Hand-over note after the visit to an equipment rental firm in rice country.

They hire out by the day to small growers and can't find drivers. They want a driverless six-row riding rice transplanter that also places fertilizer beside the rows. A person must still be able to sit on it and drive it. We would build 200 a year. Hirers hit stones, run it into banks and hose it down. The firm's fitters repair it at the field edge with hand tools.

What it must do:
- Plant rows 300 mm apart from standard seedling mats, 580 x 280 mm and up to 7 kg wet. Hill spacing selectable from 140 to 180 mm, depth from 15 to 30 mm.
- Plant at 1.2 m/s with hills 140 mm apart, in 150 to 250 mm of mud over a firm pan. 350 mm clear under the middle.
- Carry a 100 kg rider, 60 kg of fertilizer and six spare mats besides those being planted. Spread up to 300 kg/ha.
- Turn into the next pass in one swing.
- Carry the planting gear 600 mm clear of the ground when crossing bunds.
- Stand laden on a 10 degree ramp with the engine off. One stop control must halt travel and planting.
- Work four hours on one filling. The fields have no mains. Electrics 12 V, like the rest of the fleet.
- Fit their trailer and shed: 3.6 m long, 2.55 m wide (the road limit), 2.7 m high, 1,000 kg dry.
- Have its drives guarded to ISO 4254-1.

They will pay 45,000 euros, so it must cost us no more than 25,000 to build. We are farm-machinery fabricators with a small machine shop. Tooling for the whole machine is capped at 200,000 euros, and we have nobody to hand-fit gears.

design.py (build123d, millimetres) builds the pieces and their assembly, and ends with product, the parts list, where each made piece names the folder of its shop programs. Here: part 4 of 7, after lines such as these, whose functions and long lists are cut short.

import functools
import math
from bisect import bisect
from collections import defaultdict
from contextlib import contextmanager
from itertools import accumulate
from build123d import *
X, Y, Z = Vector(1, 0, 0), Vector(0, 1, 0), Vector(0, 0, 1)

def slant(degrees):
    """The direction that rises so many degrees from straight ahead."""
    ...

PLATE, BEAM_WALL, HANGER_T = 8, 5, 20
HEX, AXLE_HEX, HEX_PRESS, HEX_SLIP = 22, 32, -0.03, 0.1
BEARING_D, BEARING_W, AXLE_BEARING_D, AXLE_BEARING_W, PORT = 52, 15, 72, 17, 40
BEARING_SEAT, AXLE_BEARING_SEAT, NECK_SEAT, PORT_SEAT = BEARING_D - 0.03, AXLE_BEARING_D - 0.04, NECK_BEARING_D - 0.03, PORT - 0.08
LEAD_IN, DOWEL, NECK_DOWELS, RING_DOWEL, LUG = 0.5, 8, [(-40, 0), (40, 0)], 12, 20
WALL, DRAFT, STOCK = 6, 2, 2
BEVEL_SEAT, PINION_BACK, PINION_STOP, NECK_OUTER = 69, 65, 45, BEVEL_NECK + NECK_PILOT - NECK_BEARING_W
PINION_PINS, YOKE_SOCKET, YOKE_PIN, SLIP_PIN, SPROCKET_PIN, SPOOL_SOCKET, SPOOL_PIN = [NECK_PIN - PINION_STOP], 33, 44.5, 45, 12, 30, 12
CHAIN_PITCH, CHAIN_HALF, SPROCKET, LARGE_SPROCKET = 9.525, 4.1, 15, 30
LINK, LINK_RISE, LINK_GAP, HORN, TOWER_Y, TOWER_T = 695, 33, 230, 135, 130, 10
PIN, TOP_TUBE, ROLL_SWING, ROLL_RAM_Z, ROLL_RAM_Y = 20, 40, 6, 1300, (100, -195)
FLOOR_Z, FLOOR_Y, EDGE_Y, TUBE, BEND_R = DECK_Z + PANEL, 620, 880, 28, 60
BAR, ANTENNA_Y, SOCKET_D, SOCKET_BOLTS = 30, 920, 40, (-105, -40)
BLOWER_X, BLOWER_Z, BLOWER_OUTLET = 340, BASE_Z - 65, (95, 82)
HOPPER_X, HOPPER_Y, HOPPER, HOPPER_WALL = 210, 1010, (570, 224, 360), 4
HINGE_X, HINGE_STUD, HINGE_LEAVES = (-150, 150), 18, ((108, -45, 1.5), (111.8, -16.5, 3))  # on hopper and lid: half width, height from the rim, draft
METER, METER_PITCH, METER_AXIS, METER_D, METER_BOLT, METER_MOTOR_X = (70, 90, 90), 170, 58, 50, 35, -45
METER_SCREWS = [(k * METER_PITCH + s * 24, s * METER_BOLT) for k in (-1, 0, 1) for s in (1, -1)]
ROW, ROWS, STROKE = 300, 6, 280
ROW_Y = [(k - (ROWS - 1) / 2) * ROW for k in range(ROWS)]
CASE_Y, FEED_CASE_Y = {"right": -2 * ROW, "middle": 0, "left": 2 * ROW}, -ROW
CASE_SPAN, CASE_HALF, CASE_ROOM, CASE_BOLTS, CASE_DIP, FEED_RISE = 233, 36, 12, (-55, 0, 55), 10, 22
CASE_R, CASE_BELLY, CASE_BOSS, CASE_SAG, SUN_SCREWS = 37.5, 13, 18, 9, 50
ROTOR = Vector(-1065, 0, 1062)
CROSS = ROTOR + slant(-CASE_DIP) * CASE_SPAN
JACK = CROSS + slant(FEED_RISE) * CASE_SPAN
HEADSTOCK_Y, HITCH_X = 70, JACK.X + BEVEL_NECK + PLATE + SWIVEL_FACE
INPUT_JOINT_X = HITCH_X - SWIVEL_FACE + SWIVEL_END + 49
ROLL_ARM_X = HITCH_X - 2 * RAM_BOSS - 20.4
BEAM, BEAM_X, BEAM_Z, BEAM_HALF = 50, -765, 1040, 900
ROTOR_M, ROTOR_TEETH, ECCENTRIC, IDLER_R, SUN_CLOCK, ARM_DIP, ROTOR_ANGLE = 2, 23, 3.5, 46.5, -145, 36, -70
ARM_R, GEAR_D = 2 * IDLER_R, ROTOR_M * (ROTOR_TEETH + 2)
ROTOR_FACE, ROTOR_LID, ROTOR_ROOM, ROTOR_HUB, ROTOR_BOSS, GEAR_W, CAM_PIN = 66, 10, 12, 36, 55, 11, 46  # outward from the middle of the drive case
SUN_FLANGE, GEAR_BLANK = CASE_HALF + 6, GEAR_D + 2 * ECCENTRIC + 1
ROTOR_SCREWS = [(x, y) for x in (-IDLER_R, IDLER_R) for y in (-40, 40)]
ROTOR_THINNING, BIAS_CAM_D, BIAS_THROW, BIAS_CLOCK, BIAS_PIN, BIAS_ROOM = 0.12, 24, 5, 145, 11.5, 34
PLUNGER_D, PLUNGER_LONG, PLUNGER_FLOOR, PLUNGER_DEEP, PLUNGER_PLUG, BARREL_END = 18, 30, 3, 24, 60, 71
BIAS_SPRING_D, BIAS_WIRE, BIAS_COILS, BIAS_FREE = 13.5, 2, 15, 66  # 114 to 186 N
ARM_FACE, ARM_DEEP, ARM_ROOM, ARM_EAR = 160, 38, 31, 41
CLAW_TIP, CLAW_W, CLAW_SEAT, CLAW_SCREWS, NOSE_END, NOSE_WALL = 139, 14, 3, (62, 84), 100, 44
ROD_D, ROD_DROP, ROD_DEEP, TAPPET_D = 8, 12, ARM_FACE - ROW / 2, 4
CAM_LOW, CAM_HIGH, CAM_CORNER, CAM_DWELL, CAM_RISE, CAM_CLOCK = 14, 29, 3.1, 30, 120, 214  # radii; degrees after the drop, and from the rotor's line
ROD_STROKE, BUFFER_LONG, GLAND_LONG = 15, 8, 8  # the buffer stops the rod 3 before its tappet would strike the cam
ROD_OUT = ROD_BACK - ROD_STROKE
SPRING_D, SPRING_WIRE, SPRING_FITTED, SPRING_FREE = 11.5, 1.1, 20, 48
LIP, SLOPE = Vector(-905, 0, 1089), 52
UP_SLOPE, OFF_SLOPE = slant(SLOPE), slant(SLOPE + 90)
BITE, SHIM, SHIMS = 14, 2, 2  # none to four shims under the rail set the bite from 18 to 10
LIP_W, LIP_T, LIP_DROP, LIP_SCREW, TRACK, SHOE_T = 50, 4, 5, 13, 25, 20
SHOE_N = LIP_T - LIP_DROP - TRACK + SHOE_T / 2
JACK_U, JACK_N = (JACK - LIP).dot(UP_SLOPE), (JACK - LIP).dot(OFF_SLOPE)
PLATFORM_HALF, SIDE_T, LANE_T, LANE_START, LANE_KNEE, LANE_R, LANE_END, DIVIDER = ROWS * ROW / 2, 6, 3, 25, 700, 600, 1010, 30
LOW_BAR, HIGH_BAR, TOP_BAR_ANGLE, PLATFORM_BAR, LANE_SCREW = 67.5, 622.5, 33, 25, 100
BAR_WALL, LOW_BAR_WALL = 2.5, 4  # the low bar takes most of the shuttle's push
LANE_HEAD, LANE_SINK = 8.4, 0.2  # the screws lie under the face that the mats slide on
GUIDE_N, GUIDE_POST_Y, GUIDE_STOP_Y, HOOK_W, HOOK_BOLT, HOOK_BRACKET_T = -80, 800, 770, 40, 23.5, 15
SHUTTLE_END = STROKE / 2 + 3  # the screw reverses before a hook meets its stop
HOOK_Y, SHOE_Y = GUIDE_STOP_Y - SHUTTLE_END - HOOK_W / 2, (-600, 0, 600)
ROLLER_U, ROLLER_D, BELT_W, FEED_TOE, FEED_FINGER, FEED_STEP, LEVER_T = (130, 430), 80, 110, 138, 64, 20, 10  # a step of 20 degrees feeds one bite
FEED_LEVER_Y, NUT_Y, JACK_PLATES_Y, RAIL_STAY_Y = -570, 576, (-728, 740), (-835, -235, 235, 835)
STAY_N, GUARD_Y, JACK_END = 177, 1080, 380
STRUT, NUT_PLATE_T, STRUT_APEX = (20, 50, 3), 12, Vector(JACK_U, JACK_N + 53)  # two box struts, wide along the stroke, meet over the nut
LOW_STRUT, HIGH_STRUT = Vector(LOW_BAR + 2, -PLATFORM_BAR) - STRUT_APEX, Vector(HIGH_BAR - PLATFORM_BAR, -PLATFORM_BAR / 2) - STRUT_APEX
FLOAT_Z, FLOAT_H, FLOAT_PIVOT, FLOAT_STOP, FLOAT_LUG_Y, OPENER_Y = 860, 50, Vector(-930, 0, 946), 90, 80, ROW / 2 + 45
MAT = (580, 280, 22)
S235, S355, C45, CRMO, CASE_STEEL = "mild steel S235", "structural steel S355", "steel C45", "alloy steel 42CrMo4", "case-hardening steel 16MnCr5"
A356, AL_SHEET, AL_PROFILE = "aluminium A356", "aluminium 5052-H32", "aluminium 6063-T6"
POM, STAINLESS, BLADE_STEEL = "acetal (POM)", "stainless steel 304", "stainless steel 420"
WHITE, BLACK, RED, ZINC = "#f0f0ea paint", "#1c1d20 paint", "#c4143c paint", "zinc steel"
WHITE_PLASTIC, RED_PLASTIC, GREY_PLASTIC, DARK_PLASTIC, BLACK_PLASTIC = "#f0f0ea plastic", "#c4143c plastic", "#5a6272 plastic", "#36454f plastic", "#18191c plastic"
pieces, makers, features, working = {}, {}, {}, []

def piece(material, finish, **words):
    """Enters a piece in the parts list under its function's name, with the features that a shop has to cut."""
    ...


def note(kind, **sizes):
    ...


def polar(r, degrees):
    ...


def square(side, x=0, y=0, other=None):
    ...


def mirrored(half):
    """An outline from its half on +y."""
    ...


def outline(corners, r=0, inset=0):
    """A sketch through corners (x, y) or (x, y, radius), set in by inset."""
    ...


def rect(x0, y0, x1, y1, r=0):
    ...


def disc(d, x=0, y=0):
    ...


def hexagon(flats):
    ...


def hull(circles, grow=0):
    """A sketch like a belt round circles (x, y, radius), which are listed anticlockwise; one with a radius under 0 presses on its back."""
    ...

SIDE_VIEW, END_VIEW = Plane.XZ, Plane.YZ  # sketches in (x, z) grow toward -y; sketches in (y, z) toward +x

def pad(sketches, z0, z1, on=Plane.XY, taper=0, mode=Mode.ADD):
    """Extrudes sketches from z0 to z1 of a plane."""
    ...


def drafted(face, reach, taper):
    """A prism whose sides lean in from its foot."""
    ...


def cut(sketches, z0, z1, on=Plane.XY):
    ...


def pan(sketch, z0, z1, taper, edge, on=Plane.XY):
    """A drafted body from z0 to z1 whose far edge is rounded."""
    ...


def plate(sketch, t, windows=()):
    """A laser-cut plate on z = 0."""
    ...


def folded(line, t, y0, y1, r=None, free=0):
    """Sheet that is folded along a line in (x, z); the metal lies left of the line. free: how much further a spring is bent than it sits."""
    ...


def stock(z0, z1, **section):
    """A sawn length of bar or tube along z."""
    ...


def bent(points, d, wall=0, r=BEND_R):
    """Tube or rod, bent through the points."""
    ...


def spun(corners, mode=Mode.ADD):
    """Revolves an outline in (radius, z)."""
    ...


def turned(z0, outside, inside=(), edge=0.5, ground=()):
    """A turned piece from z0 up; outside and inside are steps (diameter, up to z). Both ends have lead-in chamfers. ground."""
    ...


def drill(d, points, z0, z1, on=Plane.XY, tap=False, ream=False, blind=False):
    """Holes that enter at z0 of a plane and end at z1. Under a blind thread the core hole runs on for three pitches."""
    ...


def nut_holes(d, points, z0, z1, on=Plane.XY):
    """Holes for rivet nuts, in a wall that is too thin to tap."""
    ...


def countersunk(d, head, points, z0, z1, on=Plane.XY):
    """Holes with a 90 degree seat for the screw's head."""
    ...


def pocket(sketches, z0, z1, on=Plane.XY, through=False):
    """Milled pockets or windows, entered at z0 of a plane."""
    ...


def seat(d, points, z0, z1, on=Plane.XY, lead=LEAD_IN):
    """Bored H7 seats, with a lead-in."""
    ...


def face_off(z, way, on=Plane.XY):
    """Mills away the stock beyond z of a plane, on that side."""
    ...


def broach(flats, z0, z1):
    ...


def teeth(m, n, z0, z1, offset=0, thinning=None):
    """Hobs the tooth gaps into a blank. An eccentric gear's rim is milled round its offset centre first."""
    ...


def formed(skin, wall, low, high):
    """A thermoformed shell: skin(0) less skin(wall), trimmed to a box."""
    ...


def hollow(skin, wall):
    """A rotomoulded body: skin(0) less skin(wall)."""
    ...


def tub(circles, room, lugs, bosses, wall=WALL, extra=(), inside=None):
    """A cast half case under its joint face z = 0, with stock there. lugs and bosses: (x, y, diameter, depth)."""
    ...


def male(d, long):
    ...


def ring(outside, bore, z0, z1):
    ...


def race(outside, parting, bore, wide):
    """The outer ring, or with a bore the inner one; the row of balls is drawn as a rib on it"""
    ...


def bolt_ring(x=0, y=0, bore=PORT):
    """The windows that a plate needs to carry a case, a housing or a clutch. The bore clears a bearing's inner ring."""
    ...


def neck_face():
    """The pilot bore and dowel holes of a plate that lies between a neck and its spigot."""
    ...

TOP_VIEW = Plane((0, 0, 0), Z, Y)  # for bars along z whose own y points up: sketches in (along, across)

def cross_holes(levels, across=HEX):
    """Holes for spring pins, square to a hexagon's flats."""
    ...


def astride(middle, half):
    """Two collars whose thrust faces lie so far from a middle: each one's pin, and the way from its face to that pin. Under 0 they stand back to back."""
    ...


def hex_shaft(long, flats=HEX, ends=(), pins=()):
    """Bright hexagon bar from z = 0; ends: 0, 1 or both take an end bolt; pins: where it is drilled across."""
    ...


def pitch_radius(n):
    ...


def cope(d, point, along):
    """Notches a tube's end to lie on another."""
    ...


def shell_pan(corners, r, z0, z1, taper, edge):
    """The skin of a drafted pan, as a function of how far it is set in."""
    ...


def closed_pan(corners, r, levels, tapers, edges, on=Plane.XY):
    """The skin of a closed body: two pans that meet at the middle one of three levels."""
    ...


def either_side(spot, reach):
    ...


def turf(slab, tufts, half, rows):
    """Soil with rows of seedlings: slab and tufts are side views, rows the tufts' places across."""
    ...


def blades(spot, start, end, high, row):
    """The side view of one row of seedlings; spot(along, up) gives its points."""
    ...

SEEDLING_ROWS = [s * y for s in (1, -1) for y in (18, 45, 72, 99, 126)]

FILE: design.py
@piece(S235, WHITE)
def make_crossbar():
    with BuildPart() as part:
        stock(-ANTENNA_Y - 30, ANTENNA_Y + 30, type="box", w=BAR, h=BAR, wall=2)
        drill(16.5, [(s * ANTENNA_Y, 0) for s in (1, -1)], BAR / 2, -BAR / 2, TOP_VIEW)
        drill(6.6, [(s * 22, 0) for s in (1, -1)], BAR / 2, -BAR / 2, TOP_VIEW)
    return part.part


@piece(S235, WHITE)
def make_crossbar_socket():
    with BuildPart() as part:
        stock(-130, 0, type="tube", d=SOCKET_D, wall=3.8)
        drill(8.5, [(0, z) for z in SOCKET_BOLTS], SOCKET_D / 2, -SOCKET_D / 2, END_VIEW)
    return part.part


@piece(S235, WHITE)
def make_crossbar_gusset():
    with BuildPart() as part:
        plate(outline([(0, 0), (100, 0), (100, -12), (12, -90), (0, -90)]), 3)
    return part.part


@piece("ASA", WHITE_PLASTIC, bought="survey GNSS antenna 150, 5 V 0.2 W, socket 5/8-11 UNC", grams=450)
def make_antenna():
    with BuildPart() as part:
        spun([(0, 0), (24, 0), (27, 24), (76, 40, 3), (76, 52, 5), (42, 70, 60), (0, 70)])
        drill(15.875, [(0, 0)], 0, 22, tap=True)
    return part.part


@piece(STAINLESS, "steel", bought="hexagon bolt 5/8-11 UNC x 1 3/4", grams=95, threads=male(15.875, 44.5))
def make_antenna_bolt():
    with BuildPart() as part:
        pad(disc(15.875), -44.5, 0)
        pad(hexagon(23.8), 0, 10)
    return part.part


@piece("aluminium", WHITE, bought="turret camera 12 V 4 W, IP67", grams=480)
def make_camera():
    with BuildPart() as part:
        spun([(0, 0), (44, 0), (44, 88, 43), (0, 88)])
        pad(disc(46, 0, 48), 0, 54, END_VIEW)
        cut(disc(30, 0, 48), 50, 54, END_VIEW)
        drill(6, [(0, 22), (0, -22)], 0, 14, tap=True)
    return part.part


# ---------------------------------------------------------------- fertilizer unit

METER_MOTOR = "worm gear motor 12 V 40 W, 60 rpm, 4 N m, with encoder and CAN driver, hollow hexagon 12"


def hinge_holes(leaf, rim_z):
    """For the hinges' studs, on the outer flank."""
    y, z, _ = leaf
    drill(5, [(x + s * HINGE_STUD, rim_z + z) for x in HINGE_X for s in (1, -1)], -y - 1, 5 - y, SIDE_VIEW)


@piece("HDPE", "#3a3a48 plastic")
def make_hopper():
    with BuildPart() as part:
        long, wide, high = HOPPER
        bin_skin = closed_pan(square(long, other=wide), 48, (0, 160, high), (11, 1.5), (12, 12))
        flutes = lambda inset: [Solid.make_cylinder(16 + inset, high, Plane((0, s * (wide / 2 + 5), 5))) for s in (1, -1)]
        hollow(lambda inset: bin_skin(inset).cut(*flutes(inset)), HOPPER_WALL)
        for s in (1, -1):
            drill(8, [(0, high - 60)], s * (long / 2 - 3), s * (long / 2 - 9), END_VIEW)
        hinge_holes(HINGE_LEAVES[0], high)
        pocket(outline(square(long - 56, other=wide - 56), 28), high, high - HOPPER_WALL, through=True)
        drill(25, [(k * METER_PITCH, 0) for k in (-1, 0, 1)], 0, HOPPER_WALL)
        drill(6.6, METER_SCREWS, 0, HOPPER_WALL)
    return part.part


@piece("ASA", "#4f6b80 plastic")
def make_hopper_lid():
    with BuildPart() as part:
        long, wide, _ = HOPPER
        skirt, crown = shell_pan(square(long + 2, other=wide + 2), 49, -40, 3, 3, 13), shell_pan(square(long - 36, other=wide - 36), 44, -5, 34, 20, 14)
        formed(lambda inset: skirt(inset).fuse(crown(inset)), 3, (-400, -200, -24), (400, 200, 60))
        hinge_holes(HINGE_LEAVES[1], 0)
    return part.part


@piece("rubber EPDM", "black rubber", bought="rubber draw latch 70 with push-in stud", grams=25)
def make_lid_latch():
    """Its origin lies at the middle of the hopper's rim."""
    with BuildPart() as part:
        x = HOPPER[0] / 2
        pad(outline([(x - 3.4, -72), (x + 9, -72, 4), (x + 9, 10, 10), (x - 17, 10, 2), (x - 17, 3), (x + 1, 3, 12), (x + 1, -40), (x - 4, -46)]), -11, 11, SIDE_VIEW)
        pad(disc(8, 0, -60), x - 11, x, END_VIEW)
    return part.part


@piece("rubber EPDM", "black rubber", bought="rubber strap hinge 60 with four push-in studs", grams=16)
def make_lid_hinge():
    with BuildPart() as part:
        (low, knee), (lip, top) = ([(y - k * math.tan(math.radians(draft)), z + k) for k in (-9, 7)] for y, z, draft in HINGE_LEAVES)
        back = [(top[0] + 3, top[1], 2), (lip[0] + 3, lip[1] + 3), (lip[0] + 7, lip[1], 3), (lip[0] + 7, lip[1] - 7, 3), (knee[0] + 3, knee[1] - 2), (low[0] + 3, low[1], 2)]
        pad(outline([low, knee, lip, top, *back]), -30, 30, END_VIEW)
        for y, z, _ in HINGE_LEAVES:
            pad([disc(5, s * HINGE_STUD, z) for s in (1, -1)], -y - 1, 3 - y, SIDE_VIEW)
    return part.part


@piece(POM, WHITE_PLASTIC)
def make_meter_body():
    """Granules fall through the roller's cells into the air passage underneath."""
    with BuildPart() as part:
        long, wide, high = METER
        pad(outline(square(long, other=wide)), 0, high)
        seat(METER_D, [(0, METER_AXIS)], long / 2, -long / 2, END_VIEW)
        drill(25, [(0, 0)], high, METER_AXIS)
        drill(18.5, [(0, 15)], wide / 2, -wide / 2, SIDE_VIEW)
        for s in (1, -1):
            drill(20, [(0, 15)], s * wide / 2, s * (wide / 2 - 9), SIDE_VIEW, tap=True, blind=True)
        drill(18, [(0, 0)], high, 15, blind=True)
        drill(7, METER_SCREWS[2:4], high, 0)
    return part.part


@piece("HDPE", BLACK_PLASTIC)
def make_meter_roller():
    """Four cells, 17 cm3 a turn: up to 390 kg a hectare at full speed."""
    with BuildPart() as part:
        half = METER[0] / 2 + 0.2
        turned(-half, [(METER_D - 0.4, half), (METER_D + 10, half + 12)], [(16, 12), (11.5, half + 12)])
        broach(12 + HEX_PRESS, 12, half + 12)
        for a in range(0, 360, 90):
            pocket(disc(24), METER_D / 2, METER_D / 2 - 11, END_VIEW.rotated((0, 0, a)))
    return part.part


@piece(STAINLESS, "steel")
def make_meter_shaft():
    with BuildPart() as part:
        stock(METER_MOTOR_X - 20, HOPPER_X + METER_PITCH + 50, type="hex", af=12)
    return part.part


@piece("aluminium", "grey steel", bought=METER_MOTOR, grams=950)
def make_meter_motor():
    with BuildPart() as part:
        pad(rect(-20, -45, 20, 45, 5), 0, 5)
        pad(rect(-26, 5, 26, 86, 6), -20, 20, END_VIEW)
        pad(disc(44, 0, 26), -20, -50, END_VIEW)
        cut(disc(24.1, 0, METER_AXIS), -22, 20, END_VIEW)
        drill(6.6, [(0, METER_BOLT), (0, -METER_BOLT)], 5, 0)
    return part.part


@piece("steel", "steel", bought=METER_MOTOR, grams=100)
def make_meter_output():
    with BuildPart() as part:
        ring(24, hexagon(12), -20, 20)
    return part.part


@piece("PP", WHITE_PLASTIC, bought="centrifugal blower 12 V 80 W", grams=2600)
def make_blower():
    with BuildPart() as part:
        pad(rect(-82, -14, 82, 14, 6), 0, 4)
        spun([(0, 4), (42, 4), (42, 50), (58, 50, 6), (58, 112, 16), (30, 112), (30, 104), (0, 104)])
        pad(disc(30, 0, BLOWER_OUTLET[1]), 0, -BLOWER_OUTLET[0], END_VIEW)
        drill(6.6, [(70, 0), (-70, 0)], 4, 0)
    return part.part


# ---------------------------------------------------------------- planter frame

BEAM_REAR, BEAM_FRONT, BEAM_LOW, BEAM_TOP = BEAM_X - BEAM / 2, BEAM_X + BEAM / 2, BEAM_Z - BEAM / 2, BEAM_Z + BEAM / 2
GUIDE = LIP + UP_SLOPE * HIGH_BAR + OFF_SLOPE * GUIDE_N
DRIVE_CASE, FEED_CASE, CASE_DOWELS = (ROTOR + CROSS) / 2, (CROSS + JACK) / 2, [(x, 0) for x in CASE_BOLTS[::2]]
HANGER_BOLTS = [(BEAM_X + x, 977) for x in (-45, 45)]
BRACE_FOOT = Vector(BEAM_FRONT - 12, -HEADSTOCK_Y - PLATE, BEAM_TOP)
BRACE = Vector(ROLL_ARM_X - TOWER_T, BRACE_FOOT.Y, ROLL_RAM_Z - 45) - BRACE_FOOT
INPUT_PIN, SCREW_PIN, CROSS_HALF = INPUT_JOINT_X - YOKE_PIN - JACK.X - PINION_STOP, 15, CASE_Y["left"] + CASE_ROOM + BEARING_W
FEED_CAM_HALF, FEED_CAM_T = STROKE / 2 + 2, 4
# Jack shaft and cross shaft are held at the feed case's bearings, the roller shafts at the platform's ribs
JACK_COLLARS = astride(JACK_END - FEED_CASE_Y, CASE_ROOM + BEARING_W) | astride(JACK_END - FEED_LEVER_Y, FEED_CAM_T - FEED_CAM_HALF)
CROSS_COLLARS = astride(CROSS_HALF + FEED_CASE_Y, CASE_ROOM + BEARING_W)
ROLLER_COLLARS, FREEWHEEL_COLLARS = astride(0, ROW + SIDE_T + 4), astride(-FEED_LEVER_Y - 2, 10)


def flat(point):
    return point.X, point.Z


def planter_beam(y0, y1):
    stock(y0, y1, type="box", w=BEAM, h=BEAM, wall=BEAM_WALL)
    guard = math.copysign(BEAM_HALF - 25, y0 + y1)
    drill(25.5, [(0, guard)], BEAM / 2, -BEAM / 2, END_VIEW)
    drill(6.6, [(guard, 0)], BEAM / 2, -BEAM / 2, TOP_VIEW)


FEED_GAP, FEED_TIES = 2 * CASE_HALF + 0.5, ((-735, 1120), (-697, 1003))
FEED_BOLTS = [flat(FEED_CASE + slant(FEED_RISE) * k) for k in CASE_BOLTS[1:]]
FEED_CHEEK = [(BEAM_REAR - 7, BEAM_LOW - 12), (-678, 982), (-648, 1104), (-745, 1140), (BEAM_REAR - 7, BEAM_TOP + 10)]


@piece(S355, WHITE)
def make_long_beam():
    with BuildPart() as part:
        planter_beam(FEED_CASE_Y + CASE_HALF + PLATE, BEAM_HALF)
    return part.part


@piece(S355, WHITE)
def make_short_beam():
    with BuildPart() as part:
        planter_beam(-BEAM_HALF, FEED_CASE_Y + CASE_HALF - FEED_GAP - PLATE)
    return part.part


@piece(S355, WHITE)
def make_case_plate():
    with BuildPart() as part:
        way, up = slant(-CASE_DIP), slant(90 - CASE_DIP)
        tail = DRIVE_CASE + way * (CASE_BOLTS[0] - 14)
        corners = [(*flat(tail - up * 18), 10), (CROSS.X, CROSS.Z - 31, 30), (BEAM_REAR, BEAM_LOW - 8), (BEAM_REAR, BEAM_TOP - 4), (CROSS.X, BEAM_TOP - 4, 30), (*flat(tail + up * 18), 10)]
        plate(outline(corners), PLATE, [disc(30, *flat(CROSS))])
        drill(8, [flat(DRIVE_CASE + way * k) for k in CASE_BOLTS], PLATE, 0, tap=True)
    return part.part


@piece(S355, WHITE)
def make_feed_plate():
    """The beam is parted round the feed case; two plates and two ties bridge the gap."""
    with BuildPart() as part:
        plate(outline(FEED_CHEEK, 12), PLATE)
        drill(8, FEED_BOLTS, PLATE, 0, tap=True)
    return part.part


@piece(S355, WHITE)
def make_bridge_plate():
    with BuildPart() as part:
        plate(outline(FEED_CHEEK, 12), PLATE, [disc(15, *p) for p in FEED_BOLTS])
    return part.part


@piece(S355, WHITE)
def make_bridge_tie():
    with BuildPart() as part:
        stock(0, FEED_GAP, type="round", d=20)
    return part.part


def headstock_cheek(top):
    x, z, front = *flat(JACK), ROLL_ARM_X - TOWER_T
    corners = [(BEAM_FRONT, BEAM_LOW), (front, z - 60), (front, top), (x - 50, z + 60, 40), (BEAM_REAR + 10, BEAM_TOP + 12), (BEAM_REAR + 10, BEAM_TOP), (BEAM_FRONT, BEAM_TOP)]
    plate(outline(corners), PLATE, [disc(PORT, x, z)])


@piece(S355, WHITE)
def make_gearbox_plate():
    with BuildPart() as part:
        headstock_cheek(ROLL_RAM_Z + 15)
    return part.part


@piece(S355, WHITE)
def make_headstock_cheek():
    with BuildPart() as part:
        headstock_cheek(JACK.Z + 60)
    return part.part


@piece(S355, WHITE)
def make_headstock_plate():
    """Takes the planter's weight from the roll spigot straight into the frame; the bevel case only hangs behind it."""
    with BuildPart() as part:
        plate(rect(-60, -HEADSTOCK_Y, 60, HEADSTOCK_Y), PLATE, bolt_ring()[1:])
        neck_face()
    return part.part


@piece(S355, WHITE)
def make_roll_arm():
    with BuildPart() as part:
        y = ROLL_RAM_Y[1]
        plate(outline([(-HEADSTOCK_Y + 8, -85), (-HEADSTOCK_Y + 8, 20), (y - 22, 20, 16), (y - 22, -45, 16)]), TOWER_T, [disc(14, y)])
        drill(5, [(-135, -10), (-85, -10)], TOWER_T, 0, tap=True)
    return part.part


@piece(S355, WHITE)
def make_roll_brace():
    # Leads the roll cylinder's push down into the beam
    with BuildPart() as part:
        plate(outline([(0, 0), (BRACE.length, 0), (BRACE.length, -45), (0, -135)]), 6)
    return part.part


@piece(S355, WHITE)
def make_jack_plate():
    with BuildPart() as part:
        x, z = flat(JACK)
        plate(outline([(BEAM_FRONT, BEAM_LOW + 3), (x + 48, z - 48, 20), (x + 48, z + 48, 20), (x - 48, z + 48, 20), (BEAM_FRONT, BEAM_TOP - 3)]), 5, [hull([(x, z, PORT / 2), (x + 60, z, PORT / 2 - 4)]), *bolt_ring(x, z)[1:]])
    return part.part


@piece(S355, WHITE)
def make_guide_post():
    with BuildPart() as part:
        knee = Vector(BEAM_FRONT + 155, 0, BEAM_Z)
        bent([(BEAM_FRONT, 0, BEAM_Z), knee, GUIDE - (GUIDE - knee).normalized() * 6], TUBE, 4)
        cope(30, GUIDE, Y)
    return part.part


@piece(STAINLESS, "steel")
def make_guide_bar():
    with BuildPart() as part:
        stock(-GUIDE_POST_Y - 20, GUIDE_POST_Y + 20, type="tube", d=30, wall=2)
    return part.part


@piece(STAINLESS, "steel")
def make_guide_stop():
    with BuildPart() as part:
        stock(0, 12, type="tube", d=40, wall=4.9)
    return part.part


@piece(S355, WHITE)
def make_rail_stay():
    with BuildPart() as part:
        face = LIP - UP_SLOPE * (LIP_T + SHIMS * SHIM)
        top = face + OFF_SLOPE * 24
        knee = top - OFF_SLOPE * ((top.Z - BEAM_TOP - PLATE) / OFF_SLOPE.Z)
        folded([(BEAM_X + 10, BEAM_TOP + PLATE), flat(knee), flat(top)], PLATE, -20, 20)
        drill(5, [(0, 0)], 0, -PLATE, Plane(face + OFF_SLOPE * LIP_SCREW, z_dir=UP_SLOPE), tap=True)
    return part.part


@piece(STAINLESS, "steel")
def make_rail_shim():
    """Slips in under the slackened screw, and sets how many seedlings go to a hill."""
    with BuildPart() as part:
        plate(rect(-20, -11, 20, 11, 2), SHIM, [hull([(0, 0, 2.75), (30, 0, 2.75)])])
    return part.part


@piece(S235, WHITE)
def make_side_guard():
    """Fends the rail's end off the bank."""
    with BuildPart() as part:
        bent([(BEAM_REAR - 5, BEAM_HALF - 25, 0), (-590, BEAM_HALF - 25, 0), (-590, GUARD_Y, 0), (-985, GUARD_Y, 0)], 25, 2)
        drill(6.6, [(BEAM_X, BEAM_HALF - 25)], 12.5, -12.5)
    return part.part


@piece(AL_PROFILE, "aluminium")
def make_seedling_rail():
    """Its lip holds the mats; the claws pass through its six openings. Its own x points up the slope."""
    with BuildPart() as part:
        half = PLATFORM_HALF + STROKE / 2 + 20
        stock(-half, half, type="angle", w=LIP_W, h=30, wall=LIP_T)
        pocket([rect(y - 12, -10, y + 12, LIP_T + BITE + 4, 4.5) for y in ROW_Y], 30, -0.5, TOP_VIEW)
        countersunk(5.3, 11.2, [(LIP_DROP + LIP_SCREW, y) for y in RAIL_STAY_Y], LIP_T, 0, END_VIEW)
    return part.part


@piece(AL_PROFILE, "aluminium")
def make_rail_track():
    """Makes a channel with the rail; the platform's shoes slide on its flange."""
    with BuildPart() as part:
        half = SHOE_Y[-1] + SHUTTLE_END + 37
        stock(-half, half, type="angle", w=TRACK, h=TRACK, wall=LIP_T)
    return part.part


@piece(A356, "cast aluminium")
def make_chain_case_half():
    """Two make a drive case or the feed case. Its bolts pass between the runs of the chain, and the slack run sags into its belly."""
    with BuildPart() as part:
        ends = [(s * CASE_SPAN / 2, 0) for s in (1, -1)]
        back = pan(hull([(*p, 31) for p in ends]), -CASE_ROOM - 0.5, -CASE_HALF - STOCK, DRAFT, 1.5)
        tub([*((*p, CASE_R) for p in ends), (0, -CASE_BELLY, CASE_R)], CASE_ROOM, [], [(*p, 82, CASE_HALF + STOCK) for p in ends], 4.5, [back])
        pad([disc(CASE_BOSS, x) for x in CASE_BOLTS], -CASE_ROOM - 1, STOCK, taper=DRAFT)
        add([pan(rect(s * 12, -23, s * 43, 23, 10), -CASE_HALF - STOCK, -CASE_ROOM - 8, 5, 3) for s in (1, -1)], mode=Mode.SUBTRACT)
        add([drafted(Pos(*p, 1 - CASE_ROOM) * disc(BEARING_SEAT - 6), -Z * 11, 5) for p in ends], mode=Mode.SUBTRACT)  # the bearing seats are cored
        note("cast", raw=part.part, feed=[(0.85 * x, 0, -CASE_HALF - STOCK, 72) for x, _ in ends] + [(0, 0, -CASE_HALF - STOCK, 45)], chill=[(*p, -CASE_ROOM - 10, 40) for p in ends])
        face_off(0, 1)
        face_off(-CASE_HALF, -1)
        seat(BEARING_SEAT, ends, -CASE_ROOM, -CASE_ROOM - BEARING_W)
        seat(PORT, ends, -CASE_ROOM - BEARING_W, -CASE_HALF - 0.5, lead=0)
        seat(RING_DOWEL, CASE_DOWELS, 0, -5)
        drill(9, [(x, 0) for x in CASE_BOLTS], 0, -CASE_HALF)
        drill(5, [p for end in ends for p in square(SUN_SCREWS, *end)], -CASE_HALF, 12 - CASE_HALF, tap=True, blind=True)
    return part.part


@piece("spring steel", "steel")
def make_chain_tensioner():
    """A leaf that hooks under the outer bolt bosses, and presses the slack run down."""
    with BuildPart() as part:
        apex, t = Vector(0, 0, CHAIN_HALF - pitch_radius(SPROCKET) - CASE_SAG - 0.15), 0.5
        boss = X * CASE_BOLTS[-1] - apex
        knee = apex + slant(boss.get_angle(X) - math.degrees(math.asin((CASE_BOSS / 2 + t) / boss.length))) * 70
        half = [flat(knee), flat(knee + slant(75) * 14)]
        folded([*((-x, z) for x, z in half[::-1]), flat(apex), *half], t, 0.2 - CASE_ROOM, CASE_ROOM - 0.2, r=2.5, free=25)
    return part.part


@piece(CRMO, "steel")
def make_input_shaft():
    with BuildPart() as part:
        hex_shaft(INPUT_PIN + YOKE_PIN - YOKE_SOCKET, pins=[*PINION_PINS, INPUT_PIN])
    return part.part


@piece(C45, "steel")
def make_jack_shaft():
    with BuildPart() as part:
        hex_shaft(JACK_END - JACK_PLATES_Y[0] + 20, pins=[SCREW_PIN, *JACK_COLLARS])
    return part.part


@piece(C45, "steel")
def make_cross_shaft():
    with BuildPart() as part:
        hex_shaft(2 * CROSS_HALF, pins=CROSS_COLLARS)
    return part.part


@piece(C45, "steel")
def make_rotor_shaft():
    with BuildPart() as part:
        hex_shaft(2 * (ROTOR_FACE + ROTOR_HUB) - 0.4, ends=[0, 1])
    return part.part


# ---------------------------------------------------------------- rotors and planting arms


def arm_housing(hand):
    """The claw points along +x; hand tells on which side of the shaft the push rod runs."""
    rod = -hand * ROD_DROP
    nose = pan(rect(20, rod - hand * 12, NOSE_END + 2.5, hand * (CLAW_SEAT + 2.5), 2), STOCK, -2 * ROD_DEEP, DRAFT, 1)
    tub([(-3, 0, 35.5)], ARM_ROOM, [(0, s * ARM_EAR, 13, 12) for s in (1, -1)], [(0, 0, 34, ARM_DEEP + STOCK)], 4, [nose])


def arm_machining(hand):
    rod = -hand * ROD_DROP
    face_off(0, 1)
    face_off(-ARM_DEEP, -1)
    pocket([rect(40, hand * CLAW_SEAT, NOSE_END + 14, hand * (CLAW_SEAT + 14), 6.5), rect(NOSE_END, rod - hand * 22, NOSE_END + 14, hand * 14, 6.5)], 0, -2 * ROD_DEEP - 0.5)
    seat(22.1, [(0, 0)], -ARM_ROOM, -ARM_DEEP - 0.5, lead=0)
    seat(28, [(0, 0)], -ARM_DEEP, 4 - ARM_DEEP)
    drill(5, [(0, ARM_EAR), (0, -ARM_EAR)], 0, -12, tap=True)
    drill(ROD_D + 0.03, [(rod, -ROD_DEEP)], NOSE_END, 26, END_VIEW, ream=True)
    drill(12, [(rod, -ROD_DEEP)], NOSE_END, NOSE_WALL, END_VIEW, ream=True, blind=True)
    add(Solid.make_cone(5.9, 2.9, 1.8, Plane(END_VIEW.from_local_coords((rod, -ROD_DEEP, NOSE_WALL)), z_dir=-END_VIEW.z_dir)), mode=Mode.SUBTRACT)  # the spring centres in the drill's cone
    drill(4, [(x, -ROD_DEEP) for x in CLAW_SCREWS], -hand * CLAW_SEAT, -rod - hand * 5, SIDE_VIEW, tap=True)

def arm_cam(hand):
    """A snail cam on a sleeve that is pressed into the rotor, and pinned. Its step lies on +x."""
    top = ARM_FACE - ROD_DEEP - ROD_D / 2 - 2
    turned(ROTOR_FACE + BIAS_ROOM, [(22.04, top - 12), (2 * CAM_HIGH, top)], [(12.04, top)], ground=(22.04, 12.04))
    spot = lambda r, a: Vector(*polar(r, hand * a))
    rise = [spot(CAM_LOW + (CAM_HIGH - CAM_LOW) * k / 8, CAM_DWELL + CAM_RISE * k / 8) for k in range(10)]
    corner = math.degrees(math.asin(CAM_CORNER / (CAM_LOW + CAM_CORNER)))
    centre = spot(CAM_LOW + CAM_CORNER, corner)
    edges = [Edge.make_three_point_arc((centre.X, 0), centre + spot(CAM_CORNER, 227), spot(CAM_LOW, corner)), Edge.make_three_point_arc(spot(CAM_LOW, corner), spot(CAM_LOW, CAM_DWELL / 2), rise[0])]
    edges += [Edge.make_spline(rise), *Wire.make_polygon([rise[-1], spot(40, 165), spot(40, 110), spot(40, 55), spot(40, 0), (centre.X, 0)], False).edges()]
    pocket(Face(Wire(edges)), top, top - 12.5)
    drill(4, [(0, 0)], 11.1, 5, Plane(Z * (ROTOR_FACE + CAM_PIN), z_dir=spot(1, -CAM_CLOCK)))


@piece(A356, "cast aluminium")
def make_rotor_case():
    """Holds five gears in line, and a take-up plunger across each end."""
    with BuildPart() as part:
        ends, idlers = [(s * ARM_R, 0) for s in (1, -1)], [(s * IDLER_R, 0) for s in (1, -1)]
        back = pan(hull([(*p, 11) for p in ends]), -ROTOR_ROOM - 0.5, -ROTOR_HUB - STOCK, DRAFT, 1.5)
        drums = [pan(disc(48, *p), -ROTOR_ROOM - 0.5, -BIAS_ROOM - 6, DRAFT, 3) for p in ends]
        barrels = [pan(rect(s * (ARM_R - 14.5), 0, s * (ARM_R + 14.5), s * BARREL_END, 4), STOCK, -PLUNGER_DEEP - 14.5, DRAFT, 2) for s in (1, -1)]
        tub([(*p, GEAR_D / 2 + ECCENTRIC + 2.5) for p in ends], ROTOR_ROOM, [(*p, 14, 10) for p in ROTOR_SCREWS], [(0, 0, 44, ROTOR_HUB + STOCK), *((*p, 36, ROTOR_BOSS + STOCK) for p in ends)], 4, [back, *drums, *barrels])
        note("cast", raw=part.part, feed=[(0, 0, -ROTOR_HUB - STOCK, 78), *((x, 0, -ROTOR_BOSS - STOCK, 66) for x, _ in ends)], tall=1, chill=[*((*p, -ROTOR_ROOM, 40) for p in ends), *((*p, STOCK, 14) for p in ROTOR_SCREWS)])
        face_off(0, 1)
        face_off(-ROTOR_BOSS, -1)
        pocket(rect(-23, -32, 23, 32, 8.5), -ROTOR_HUB - STOCK, -ROTOR_HUB)
        pocket([disc(BIAS_CAM_D + 2 * BIAS_THROW + 2, *p) for p in ends], -ROTOR_ROOM, -BIAS_ROOM)
        seat(22, ends, -BIAS_ROOM, -ROTOR_BOSS - 0.5)
        drill(11.97, idlers, -ROTOR_ROOM, -ROTOR_HUB - STOCK, ream=True)
        drill(5.5, ROTOR_SCREWS, 0, -10)
        for s in (1, -1):
            drill(4, [(0, -CAM_PIN)], s * (ARM_R + 17), s * (ARM_R + 10), END_VIEW)
            drill(PLUNGER_D, [(s * ARM_R, -PLUNGER_DEEP)], -s * BARREL_END, -s * 15, SIDE_VIEW, ream=True)
            drill(20, [(s * ARM_R, -PLUNGER_DEEP)], -s * BARREL_END, -s * (PLUNGER_PLUG - 3), SIDE_VIEW, tap=True, blind=True)
        drill(HEX - 0.5, [(0, 0)], -ROTOR_ROOM, -ROTOR_HUB - STOCK)
        broach(HEX + HEX_PRESS, -ROTOR_HUB, -ROTOR_ROOM)
    return part.part


@piece(AL_SHEET, "aluminium")
def make_rotor_lid():
    with BuildPart() as part:
        plate(outline(mirrored([(-ARM_R - 35, 35, 32), (-IDLER_R, 48, 30), (IDLER_R, 48, 30), (ARM_R + 35, 35, 32)])), ROTOR_LID, [disc(GEAR_BLANK)])
        drill(5, ROTOR_SCREWS, ROTOR_LID, 0, tap=True)
    return part.part


@piece(CASE_STEEL, "steel")
def make_sun_gear():
    """Piloted in the drive case and screwed to it. Its teeth are offset toward +x, and its neck lets the hob run out."""
    with BuildPart() as part:
        top = ROTOR_FACE + 0.5 + GEAR_W
        turned(CASE_HALF - 5, [(PORT - 0.03, CASE_HALF), (85, SUN_FLANGE), (GEAR_BLANK, top - GEAR_W - 12), (33, top - GEAR_W), (GEAR_BLANK, top)], [(26.5, top)])
        teeth(ROTOR_M, ROTOR_TEETH, top - GEAR_W, top, ECCENTRIC, ROTOR_THINNING)
        countersunk(5.3, 11.2, [polar(SUN_SCREWS / math.sqrt(2), a) for a in range(0, 360, 90)], SUN_FLANGE, CASE_HALF)
    return part.part


@piece(CASE_STEEL, "steel")
def make_idler_gear():
    with BuildPart() as part:
        turned(0.2, [(GEAR_D, ROTOR_ROOM - 0.2)])
        teeth(ROTOR_M, ROTOR_TEETH, 0.2, ROTOR_ROOM - 0.2, thinning=ROTOR_THINNING)
        drill(12.03, [(-ECCENTRIC, 0)], ROTOR_ROOM - 0.2, 0.2, ream=True)
        note("grind", d=12.03, z0=0.2, z1=ROTOR_ROOM - 0.2, inside=True, offset=-ECCENTRIC)
    return part.part


def mated(degrees):
    """Where an eccentric gear's offset points when its mate's points so far off their line of centres."""
    a = math.radians(degrees)
    b = -a
    for _ in range(12):
        b = 2 * math.atan2(math.sin(b) - math.sin(a), IDLER_R / ECCENTRIC + math.cos(b) - math.cos(a)) - a
    return math.degrees(b)


def bias_clock(hand):
    """Where the take-up cam's lobe points on its arm gear."""
    return hand * (BIAS_CLOCK - SUN_CLOCK - ARM_DIP) - 90


def bias_lift(angle):
    """How far a plunger's face stands from the arm's shaft, when that lies at this angle from the rotor's centre."""
    return BIAS_CAM_D / 2 + polar(BIAS_THROW, mated(mated(SUN_CLOCK - angle)) + BIAS_CLOCK - SUN_CLOCK - ARM_DIP)[0]


def bias_fitted(angle):
    return PLUNGER_PLUG - PLUNGER_FLOOR - bias_lift(angle)


def arm_gear(hand):
    """Its teeth are offset toward +x; its cross hole points along the claw."""
    turned(0.2, [(GEAR_BLANK, ROTOR_ROOM - 0.2), (12, ARM_FACE - ROTOR_FACE + 22)], ground=[12])
    teeth(ROTOR_M, ROTOR_TEETH, 0.2, ROTOR_ROOM - 0.2, ECCENTRIC, ROTOR_THINNING)
    drill(4, [polar(BIAS_PIN, bias_clock(hand))], 0.2, ROTOR_ROOM - 0.2)
    drill(4, [(0, 0)], 6, -6, Plane(Z * (ARM_FACE - ROTOR_FACE + 15), z_dir=Vector(*polar(1, -hand * (SUN_CLOCK + ARM_DIP)))))


@piece(CASE_STEEL, "steel")
def make_arm_gear_right():
    with BuildPart() as part:
        arm_gear(1)
    return part.part


@piece(CASE_STEEL, "steel")
def make_arm_gear_left():
    with BuildPart() as part:
        arm_gear(-1)
    return part.part


@piece(CASE_STEEL, "steel")
def make_takeup_cam():
    """An eccentric on the arm's shaft, pinned to its gear."""
    with BuildPart() as part:
        top = BIAS_ROOM - ROTOR_ROOM
        turned(0, [(BIAS_CAM_D, top)])
        drill(12.03, [(-BIAS_THROW, 0)], top, 0, ream=True)
        drill(4, [(BIAS_PIN - BIAS_THROW, 0)], top, 0)
        note("grind", d=12.03, z0=0, z1=top, inside=True, offset=-BIAS_THROW)
    return part.part


@piece("phosphor bronze", "bronze")
def make_takeup_plunger():
    """A cup round its spring, with a vent for the grease."""
    with BuildPart() as part:
        turned(0, [(PLUNGER_D - 0.06, PLUNGER_LONG)])
        pocket(disc(BIAS_SPRING_D + 0.5), PLUNGER_LONG, PLUNGER_FLOOR)
        drill(2.5, [(0, 0)], 0, PLUNGER_FLOOR)
    return part.part


@piece("spring steel", "steel")
def make_takeup_spring_long():
    """As it stands under the lower arm."""
    with BuildPart() as part:
        ring(BIAS_SPRING_D, disc(BIAS_SPRING_D - 2 * BIAS_WIRE), 0, bias_fitted(ROTOR_ANGLE))
    return part.part


@piece("spring steel", "steel")
def make_takeup_spring_short():
    """The same spring, as it stands under the upper arm."""
    with BuildPart() as part:
        ring(BIAS_SPRING_D, disc(BIAS_SPRING_D - 2 * BIAS_WIRE), 0, bias_fitted(ROTOR_ANGLE + 180))
    return part.part


@piece("steel", ZINC, bought="DIN 906 socket plug M20 x 1.5", grams=19, threads=male(20, 10))
def make_takeup_plug():
    with BuildPart() as part:
        turned(-10, [(20, 0)])
        cut(hexagon(10), -5, 0)
    return part.part


@piece(A356, "cast aluminium")
def make_arm_housing_right():
    with BuildPart() as part:
        arm_housing(1)
        note("cast", raw=part.part, feed=[(0, 0, -ARM_DEEP - STOCK, 30), (68, -9, -2 * ROD_DEEP, 44)])
        arm_machining(1)
    return part.part


@piece(A356, "cast aluminium")
def make_arm_housing_left():
    with BuildPart() as part:
        arm_housing(-1)
        note("cast", raw=part.part, feed=[(0, 0, -ARM_DEEP - STOCK, 30), (68, 9, -2 * ROD_DEEP, 44)])
        arm_machining(-1)
    return part.part


@piece(CASE_STEEL, "steel")
def make_arm_cam_right():
    with BuildPart() as part:
        arm_cam(1)
    return part.part


@piece(CASE_STEEL, "steel")
def make_arm_cam_left():
    with BuildPart() as part:
        arm_cam(-1)
    return part.part


@piece(A356, "#9c1f3c paint")
def make_arm_cap():
    """Closes the arm, and ties it to its shaft."""
    with BuildPart() as part:
        add(pan(hull([(0, ARM_EAR, 7), (-3, 0, 39.5), (0, -ARM_EAR, 7), (-3, 0, 39.5)]), STOCK, -6, DRAFT, 1))
        spun([(0, -5), (31, -5), (28, -10, 3), (14.5, -11, 2), (13.5, -23, 3), (0, -23)])
        note("cast", raw=part.part, feed=[(0, 0, -23, 40)])
        face_off(0, 1)
        drill(12, [(0, 0)], 0, -23, ream=True)
        drill(5.5, [(0, ARM_EAR), (0, -ARM_EAR)], 0, -6)
        drill(4, [(0, -15)], 15, -15, END_VIEW)
    return part.part


@piece("stainless steel 303", "steel")
def make_push_rod():
    """Cut from ground bar, and measured from its tappet."""
    with BuildPart() as part:
        stock(-4.5, ROD_OUT + CLAW_TIP - 5, type="round", d=ROD_D)
        drill(TAPPET_D - 0.03, [(0, 0)], ROD_D / 2, -ROD_D / 2, END_VIEW, ream=True)
    return part.part


@piece("phosphor bronze", "bronze")
def make_rod_collar():
    """Takes the spring, and lands on the buffer."""
    with BuildPart() as part:
        turned(0, [(11.8, 5)], [(ROD_D - 0.03, 5)], 0.3)
    return part.part


@piece("rubber PU", "#c8a040 rubber", bought="polyurethane buffer and wiper ring 8 x 12 x 8, 90 Shore A", grams=1)
def make_rod_buffer():
    with BuildPart() as part:
        ring(11, disc(ROD_D), 0, BUFFER_LONG)
        ring(12.1, disc(ROD_D), BUFFER_LONG - 3, BUFFER_LONG)
    return part.part


@piece("phosphor bronze", "bronze")
def make_rod_gland():
    """Guides the rod at the arm's nose, and backs the buffer."""
    with BuildPart() as part:
        turned(-GLAND_LONG, [(12.04, 0)], [(ROD_D + 0.03, 0)], 0.3)
    return part.part


@piece("rubber NBR", "black rubber", bought="lip seal 22 x 28 x 4", grams=2)
def make_arm_seal():
    with BuildPart() as part:
        spun([(14, 0), (14, 4), (12.5, 4), (12.5, 1.5), (11, 3), (11, 2), (12, 0)])
    return part.part


@piece("rubber NBR", "black rubber", bought="V-ring seal VA 60, fitted width 7", grams=7)
def make_rotor_seal():
    with BuildPart() as part:
        spun([(GEAR_BLANK / 2 + r, z) for r, z in ((0, -7), (3, -7), (5, -3.5), (2, -2.8), (5, -0.8), (5, 0), (4, 0), (0, -2.5))])
    return part.part


@piece("spring steel", "steel")
def make_push_spring():
    with BuildPart() as part:
        ring(SPRING_D, disc(SPRING_D - 2 * SPRING_WIRE), 0, SPRING_FITTED)
    return part.part


@piece(STAINLESS, "steel")
def make_push_fork():
    """Its prongs slide under the claw and strip the seedlings off it."""
    with BuildPart() as part:
        top, half = ROD_DROP + CLAW_SEAT - 0.2, CLAW_W / 2
        plate(outline([(-half, -8, 5), (half, -8, 5), (half, top), (2.5, top), (2.5, top - 5, 2), (-2.5, top - 5, 2), (-2.5, top), (-half, top)]), 5)
        drill(ROD_D - 0.03, [(0, 0)], 5, 0, ream=True)
    return part.part


@piece(BLADE_STEEL, "steel")
def make_claw():
    with BuildPart() as part:
        half = CLAW_W / 2
        plate(outline(mirrored([(CLAW_SCREWS[0] - 8, half, 2), (CLAW_TIP - 14, half), (CLAW_TIP, half - 1.5), (CLAW_TIP, half - 4), (NOSE_END + 2, half - 4.5, 2)])), 2, [disc(4.5, x) for x in CLAW_SCREWS])
        cut(outline([(CLAW_TIP, 0), (CLAW_TIP, 3), (CLAW_TIP - 3 / math.tan(math.radians(20)), 3)]), -half, half, SIDE_VIEW)
    return part.part


# ---------------------------------------------------------------- seedling platform: its own x points up the slope, its z off the lanes

SHUTTLE_SCREW = "self-reversing lead screw 30 x 28, stroke 280, with follower nut"
FREEWHEEL = "sealed one-way bearing CSK 30, 30 x 62 x 16"


def on_lane(along, off):
    """The point so far up a lane and so far off it; past the knee the lane curls forward."""
    turn = max(along - LANE_KNEE, 0) / LANE_R
    return min(along, LANE_KNEE) + (LANE_R + off) * math.sin(turn), (LANE_R + off) * math.cos(turn) - LANE_R


def lane_band(start, end, low, high, ease=0):
    """The side view of a band that follows the lanes."""
    knee = lambda off: (LANE_KNEE + (LANE_R + off) * math.tan((end - LANE_KNEE) / LANE_R / 2), off, LANE_R + off - ease)
    return [(start, low), knee(low), on_lane(end, low), on_lane(end, high), knee(high), (start, high)]


TOP_BAR = LANE_KNEE + LANE_R * math.radians(TOP_BAR_ANGLE)


def platform_bar(wide, wall=BAR_WALL):
    stock(-PLATFORM_HALF, PLATFORM_HALF, type="box", w=wide, h=PLATFORM_BAR, wall=wall)


def shuttle_strut(run, foot):
    """Mitred to its mate at z = 0, and by foot degrees to its bar; +x points into the fork that the two make."""
    (w, h, wall), apex = STRUT, 90 - LOW_STRUT.get_angle(HIGH_STRUT) / 2
    stock(-w, run.length + w, type="box", w=w, h=h, wall=wall)
    working[-1].update(z0=0, z1=run.length, mitres=(apex, foot))
    split(bisect_by=Plane((0, 0, 0), z_dir=slant(90 + apex)), keep=Keep.TOP)
    split(bisect_by=Plane((0, 0, run.length), z_dir=slant(90 + foot)), keep=Keep.BOTTOM)


def lane_screws(wall=BAR_WALL):
    drill(3.3, [(y + s * LANE_SCREW, 0) for y in ROW_Y for s in (1, -1)], PLATFORM_BAR / 2, PLATFORM_BAR / 2 - wall, TOP_VIEW)


@piece("ASA", "#efe9dc plastic")
def make_lane():
    """One row's chute, with half a divider at each edge."""
    with BuildPart() as part:
        half = ROW / 2 - 0.25

        def skin(inset):
            edge = [(half + 26, -180), (half + 12, DIVIDER, 6), (half - 6, DIVIDER, 6), (half - 7.5, LANE_T, 1.5)]
            face = END_VIEW.location * outline(edge + [(-y, *rest) for y, *rest in edge[::-1]], inset=inset)
            curl = Solid.revolve(Pos(LANE_KNEE, 0, 0) * face, 40, Axis((LANE_KNEE, 0, -LANE_R), Y))
            return Solid.extrude(face, X * LANE_KNEE).fuse(curl) & drafted(Pos(0, 0, -100) * rect(2, -ROW, LANE_END + 22, ROW), Z * 150, 4)
        formed(skin, LANE_T, (LANE_START, -half, -98), (LANE_END, half, 60))
        pocket(rect(ROLLER_U[0] - 26, -BELT_W / 2 - 0.3, ROLLER_U[1] + 26, BELT_W / 2 + 0.3, 6.5), 0, LANE_T, through=True)
        for k, along in enumerate(range(910, 1001, 22)):  # the mesh at the top
            u, n = on_lane(along, LANE_T)
            normal = Vector(u - LANE_KNEE, 0, n + LANE_R)
            drill(16, [(0, y) for y in range(-117 + 13 * (k % 2), 118, 26)], 0.5, -LANE_T - 0.5, Plane((u, 0, n), Y.cross(normal), normal))
        countersunk(4.5, LANE_HEAD + 2 * LANE_SINK, [(u, s * LANE_SCREW) for u in (LOW_BAR, HIGH_BAR) for s in (1, -1)], LANE_T, 0)
    return part.part


@piece(AL_SHEET, RED)
def make_platform_side():
    with BuildPart() as part:
        _, under, *top, _ = lane_band(0, TOP_BAR + 22, -58, 38, 90)
        plate(outline([(4, 1), (53, 1), (53, -30, 4), (105, -70, 20), (460, -68, 100), (560, -58, 100), under, (*top[0], 10), (*top[1], 25), top[2], (60, 38, 60), (4, 26, 6)]), SIDE_T)
        drill(5, [(HIGH_BAR, 20), (HIGH_BAR, -42)], SIDE_T, 0, tap=True)
        seat(32, [(u, -ROLLER_D / 2) for u in ROLLER_U], SIDE_T, -0.5)
    return part.part


@piece(AL_SHEET, RED)
def make_platform_rib():
    """Bears both roller shafts between the belts, which would bow them together."""
    with BuildPart() as part:
        low, high = LOW_BAR + PLATFORM_BAR / 2, HIGH_BAR - PLATFORM_BAR
        plate(outline([(low, -3), (low, -45), (105, -68, 20), (460, -68, 100), (high, 3 - PLATFORM_BAR), (high, -3)]), SIDE_T)
        seat(32, [(u, -ROLLER_D / 2) for u in ROLLER_U], SIDE_T, -0.5)
    return part.part


@piece(AL_PROFILE, RED)
def make_low_bar():
    with BuildPart() as part:
        platform_bar(PLATFORM_BAR, LOW_BAR_WALL)
        lane_screws(LOW_BAR_WALL)
        drill(3.9, [(SHOE_N + PLATFORM_BAR / 2, y + s * 18) for y in SHOE_Y for s in (1, -1)], -PLATFORM_BAR / 2, LOW_BAR_WALL - PLATFORM_BAR / 2, END_VIEW)
    return part.part


@piece(AL_PROFILE, RED)
def make_high_bar():
    with BuildPart() as part:
        platform_bar(2 * PLATFORM_BAR)
        lane_screws()
    return part.part


@piece(AL_PROFILE, RED)
def make_top_bar():
    with BuildPart() as part:
        platform_bar(PLATFORM_BAR)
    return part.part


@piece(AL_SHEET, RED)
def make_shuttle_arm():
    """Takes the nut, and laps both struts."""
    with BuildPart() as part:
        high, low = (STRUT_APEX + run.normalized() * lap for run, lap in ((HIGH_STRUT, 130), (LOW_STRUT, 90)))
        corners = [(JACK_U - 22, JACK_N + 22), (JACK_U - 22, JACK_N - 38, 8), (JACK_U + 45, JACK_N - 38, 15), (high.X, high.Y - 6, 6), (high.X, high.Y + 14, 6), (low.X, low.Y + 8, 6), (low.X, low.Y - 10, 6)]
        plate(outline(corners), NUT_PLATE_T, [hull([(JACK_U, JACK_N, 16), (JACK_U - 60, JACK_N, 16)])])
        drill(6.6, either_side((JACK_U, JACK_N), (0, 27)), NUT_PLATE_T, 0)
    return part.part


@piece(AL_PROFILE, RED)
def make_low_strut():
    with BuildPart() as part:
        shuttle_strut(LOW_STRUT, -LOW_STRUT.get_angle(Y))
    return part.part


@piece(AL_PROFILE, RED)
def make_high_strut():
    with BuildPart() as part:
        shuttle_strut(HIGH_STRUT, HIGH_STRUT.get_angle(X))
    return part.part


@piece(POM, WHITE_PLASTIC)
def make_rail_shoe():
    """Runs between rail and track, and carries the platform's lower edge."""
    with BuildPart() as part:
        stock(0, 25, type="rect", w=SHOE_T, h=60)
        drill(5.3, [(0, 18), (0, -18)], 25, 0)
        pocket([disc(11, 0, y) for y in (18, -18)], 25, 20)
    return part.part


@piece(POM, WHITE_PLASTIC)
def make_guide_hook():
    """Hangs on the guide bar, which presses it against its bracket. Its origin lies on the bar."""
    with BuildPart() as part:
        pad(rect(-20, -32, PLATFORM_BAR, 32), -HOOK_W / 2, HOOK_W / 2)
        pocket(hull([(0, 0, 15.1), (-30, 0, 15.1)]), HOOK_W / 2, -HOOK_W / 2 - 0.5)
        drill(6.6, either_side((0, 0), (HOOK_BOLT, 0)), PLATFORM_BAR, -20, END_VIEW)
    return part.part


@piece(AL_PROFILE, RED)
def make_hook_bracket():
    with BuildPart() as part:
        stock(GUIDE_N - 32, -3, type="rect", w=HOOK_BRACKET_T, h=HOOK_W)
        drill(6.6, either_side((0, GUIDE_N), (0, HOOK_BOLT)), HOOK_BRACKET_T / 2, -HOOK_BRACKET_T / 2, END_VIEW)
    return part.part


@piece("steel", "steel", bought=SHUTTLE_SCREW, grams=2200)
def make_shuttle_screw():
    # Its crossed grooves stay undrawn
    with BuildPart() as part:
        end = JACK_PLATES_Y[1]
        pad(disc(36), JACK_END - 30, JACK_END + 4)
        pad(disc(30), JACK_END, end - 2)
        pad(hexagon(HEX), end - 2, end + 5 + BEARING_W)
        cut(hexagon(HEX), JACK_END - 30, JACK_END + 1)
        cross_holes([JACK_END - SCREW_PIN], 36)
    return part.part


@piece("bronze", "bronze", bought=SHUTTLE_SCREW, grams=620)
def make_shuttle_nut():
    with BuildPart() as part:
        pad(rect(-35, -24, 35, 24, 8), 0, 44)
        cut(disc(30.2), 0, 44)
        drill(6, [(27, 0), (-27, 0)], 0, 16, tap=True)
    return part.part


@piece(S355, ZINC)
def make_feed_cam():
    """A finger at each end of the stroke; the jack shaft runs through both."""
    with BuildPart() as part:
        half = FEED_CAM_HALF
        folded([(-half, FEED_FINGER), (-half, -30), (half, -30), (half, FEED_FINGER)], FEED_CAM_T, -18, 18)
        cut([outline([(s * 18, 15), (s * 5, FEED_FINGER), (s * 19, FEED_FINGER + 1)]) for s in (1, -1)] + [hexagon(HEX + HEX_PRESS)], -half - 1, half + 1, END_VIEW)
    return part.part


@piece(STAINLESS, "steel")
def make_roller_shaft():
    with BuildPart() as part:
        stock(-PLATFORM_HALF - SIDE_T - 4, PLATFORM_HALF + SIDE_T + 4, type="hex", af=HEX)
        cross_holes(ROLLER_COLLARS | FREEWHEEL_COLLARS)
    return part.part


@piece(POM, RED_PLASTIC)
def make_roller_bush():
    with BuildPart() as part:
        turned(-20, [(31.85, 0.1), (40, 4)], [(HEX - 0.5, 4)])
        broach(HEX + HEX_PRESS, -20, 4)
    return part.part


@piece(POM, BLACK_PLASTIC)
def make_belt_roller():
    with BuildPart() as part:
        turned(-BELT_W / 2, [(ROLLER_D, BELT_W / 2)], [(ROLLER_D - 12, -15), (HEX - 0.5, 15), (ROLLER_D - 12, BELT_W / 2)])
        broach(HEX + HEX_PRESS, -15, 15)
    return part.part


@piece("rubber EPDM", "black rubber", bought="studded seedling feed belt 110 x 3, 834 inside, with hinge-pin splice", grams=335)
def make_feed_belt():
    # Drawn stretched by 2% onto its rollers, without its studs
    with BuildPart() as part:
        wheels = [(u, 0, ROLLER_D / 2) for u in ROLLER_U]
        pad(hull(wheels, LANE_T), -BELT_W / 2, BELT_W / 2)
        cut(hull(wheels), -BELT_W / 2, BELT_W / 2)
    return part.part


@piece("steel", "steel", bought=FREEWHEEL, grams=130)
def make_freewheel_outer():
    with BuildPart() as part:
        race(62, 42, 0, 16)
    return part.part


@piece("steel", "steel", bought=FREEWHEEL, grams=90)
def make_freewheel_inner():
    with BuildPart() as part:
        race(62, 42, HEX, 16)
        cut(disc(30), 0, 16)
    return part.part


@piece(C45, "steel")
def make_freewheel_hub():
    with BuildPart() as part:
        turned(-4, [(36, 0), (30.03, 16)], [(HEX - 0.5, 16)])
        broach(HEX + HEX_PRESS, -4, 16)
    return part.part


@piece(S355, ZINC)
def make_feed_lever():
    """The cam lifts its toe. It falls back until the screw in its heel meets the low bar, which sets the step from 10 to 18 mm."""
    with BuildPart() as part:
        toe = Vector(JACK_U - ROLLER_U[0], JACK_N + ROLLER_D / 2).normalized() * FEED_TOE
        heel = LOW_BAR - ROLLER_U[0]
        pad([disc(76), hull([(0, 0, 24), (toe.X, toe.Y, 7)]), rect(heel - 8, -16, 0, 0, 3)], 0, LEVER_T)
        note("sheet", t=LEVER_T, line=[(0, 0), (1, 0)])
        seat(61.96, [(0, 0)], LEVER_T, -0.5)
        drill(6, [(heel, LEVER_T / 2)], 16, 0, SIDE_VIEW, tap=True)
    return part.part


@piece(S235, WHITE)
def make_mat_stay():
    with BuildPart() as part:
        y = PLATFORM_HALF + SIDE_T + 9
        bent([(0, -y, 34), (0, -y, STAY_N), (0, y, STAY_N), (0, y, 34)], 10, r=20)
    return part.part


@piece(S235, WHITE)
def make_stay_foot():
    with BuildPart() as part:
        plate(rect(-12, -54, 12, 70, 6), 4, [disc(5.5, 0, 20), disc(5.5, 0, -42)])
    return part.part


@piece(S235, WHITE)
def make_stay_wire():
    """Lies over the middle of a mat, and keeps it from buckling."""
    with BuildPart() as part:
        low = LANE_T + MAT[2] + 12
        bent([(0, 45, STAY_N - 8), (0, 0, STAY_N - 8), (-50, 0, STAY_N - 8), (-150, 0, low), (-540, 0, low)], 6, r=12)
    return part.part


@piece("soil and seedlings", "#58a01e paint", bought="rice seedling mats 280 wide, one and a third in line", grams=7300, prop=True)
def make_lane_mat():
    with BuildPart() as part:
        start, end = LANE_START + 5, 790
        spot = lambda u, n: on_lane(u + 0.55 * (n - 10) * (end - u) / end, LANE_T + n)
        turf(outline(lane_band(start, end, LANE_T, LANE_T + MAT[2])), lambda row: outline(blades(spot, start + 3, end - 20, 135, row) + [spot(LANE_KNEE + 30, 10)]), MAT[1] / 2, SEEDLING_ROWS)
    return part.part


# ---------------------------------------------------------------- floats

FLOAT_SCREWS = [(FLOAT_PIVOT.X + x, y) for x in (-15, 45, 105) for y in (-55, 55)]
FLOAT_HEAD = (-800, -500)
OPENER_SCREWS = [(FLOAT_HEAD[0] + x, s * OPENER_Y) for s in (1, -1) for x in (75, 100)]
FLOAT_SENSOR = (-540, -132)


@piece("HDPE", "#d9dbd2 plastic")
def make_float():
    """A ski that hangs by its tail, with a broad head and an upturned bow."""
    with BuildPart() as part:
        (back, nose), parting = FLOAT_HEAD, FLOAT_H - 10
        corners = mirrored([(nose, 150, 90), (nose - 90, 235, 90), (back, 235), (back, 116, 12), (-1000, 116)])

        def skin(inset):
            sole = drafted(Pos(0, 0, parting) * outline(corners, 30, inset), Z * (inset - parting), 20)
            sole = sole.split(Plane((nose - 100, 0, 0), z_dir=slant(106)).offset(inset), Keep.TOP)
            sole = sole.fillet(8 - inset, {edge for face in sole.faces() if face.normal_at().Z < -0.9 for edge in face.edges()})
            return sole.fuse(pan(outline(corners, 30, inset), parting, FLOAT_H - inset, 3, 6 - inset))
        hollow(skin, 3)
        nut_holes(5, FLOAT_SCREWS + OPENER_SCREWS + either_side(FLOAT_SENSOR, (0, 25)), FLOAT_H, FLOAT_H - 3)
    return part.part
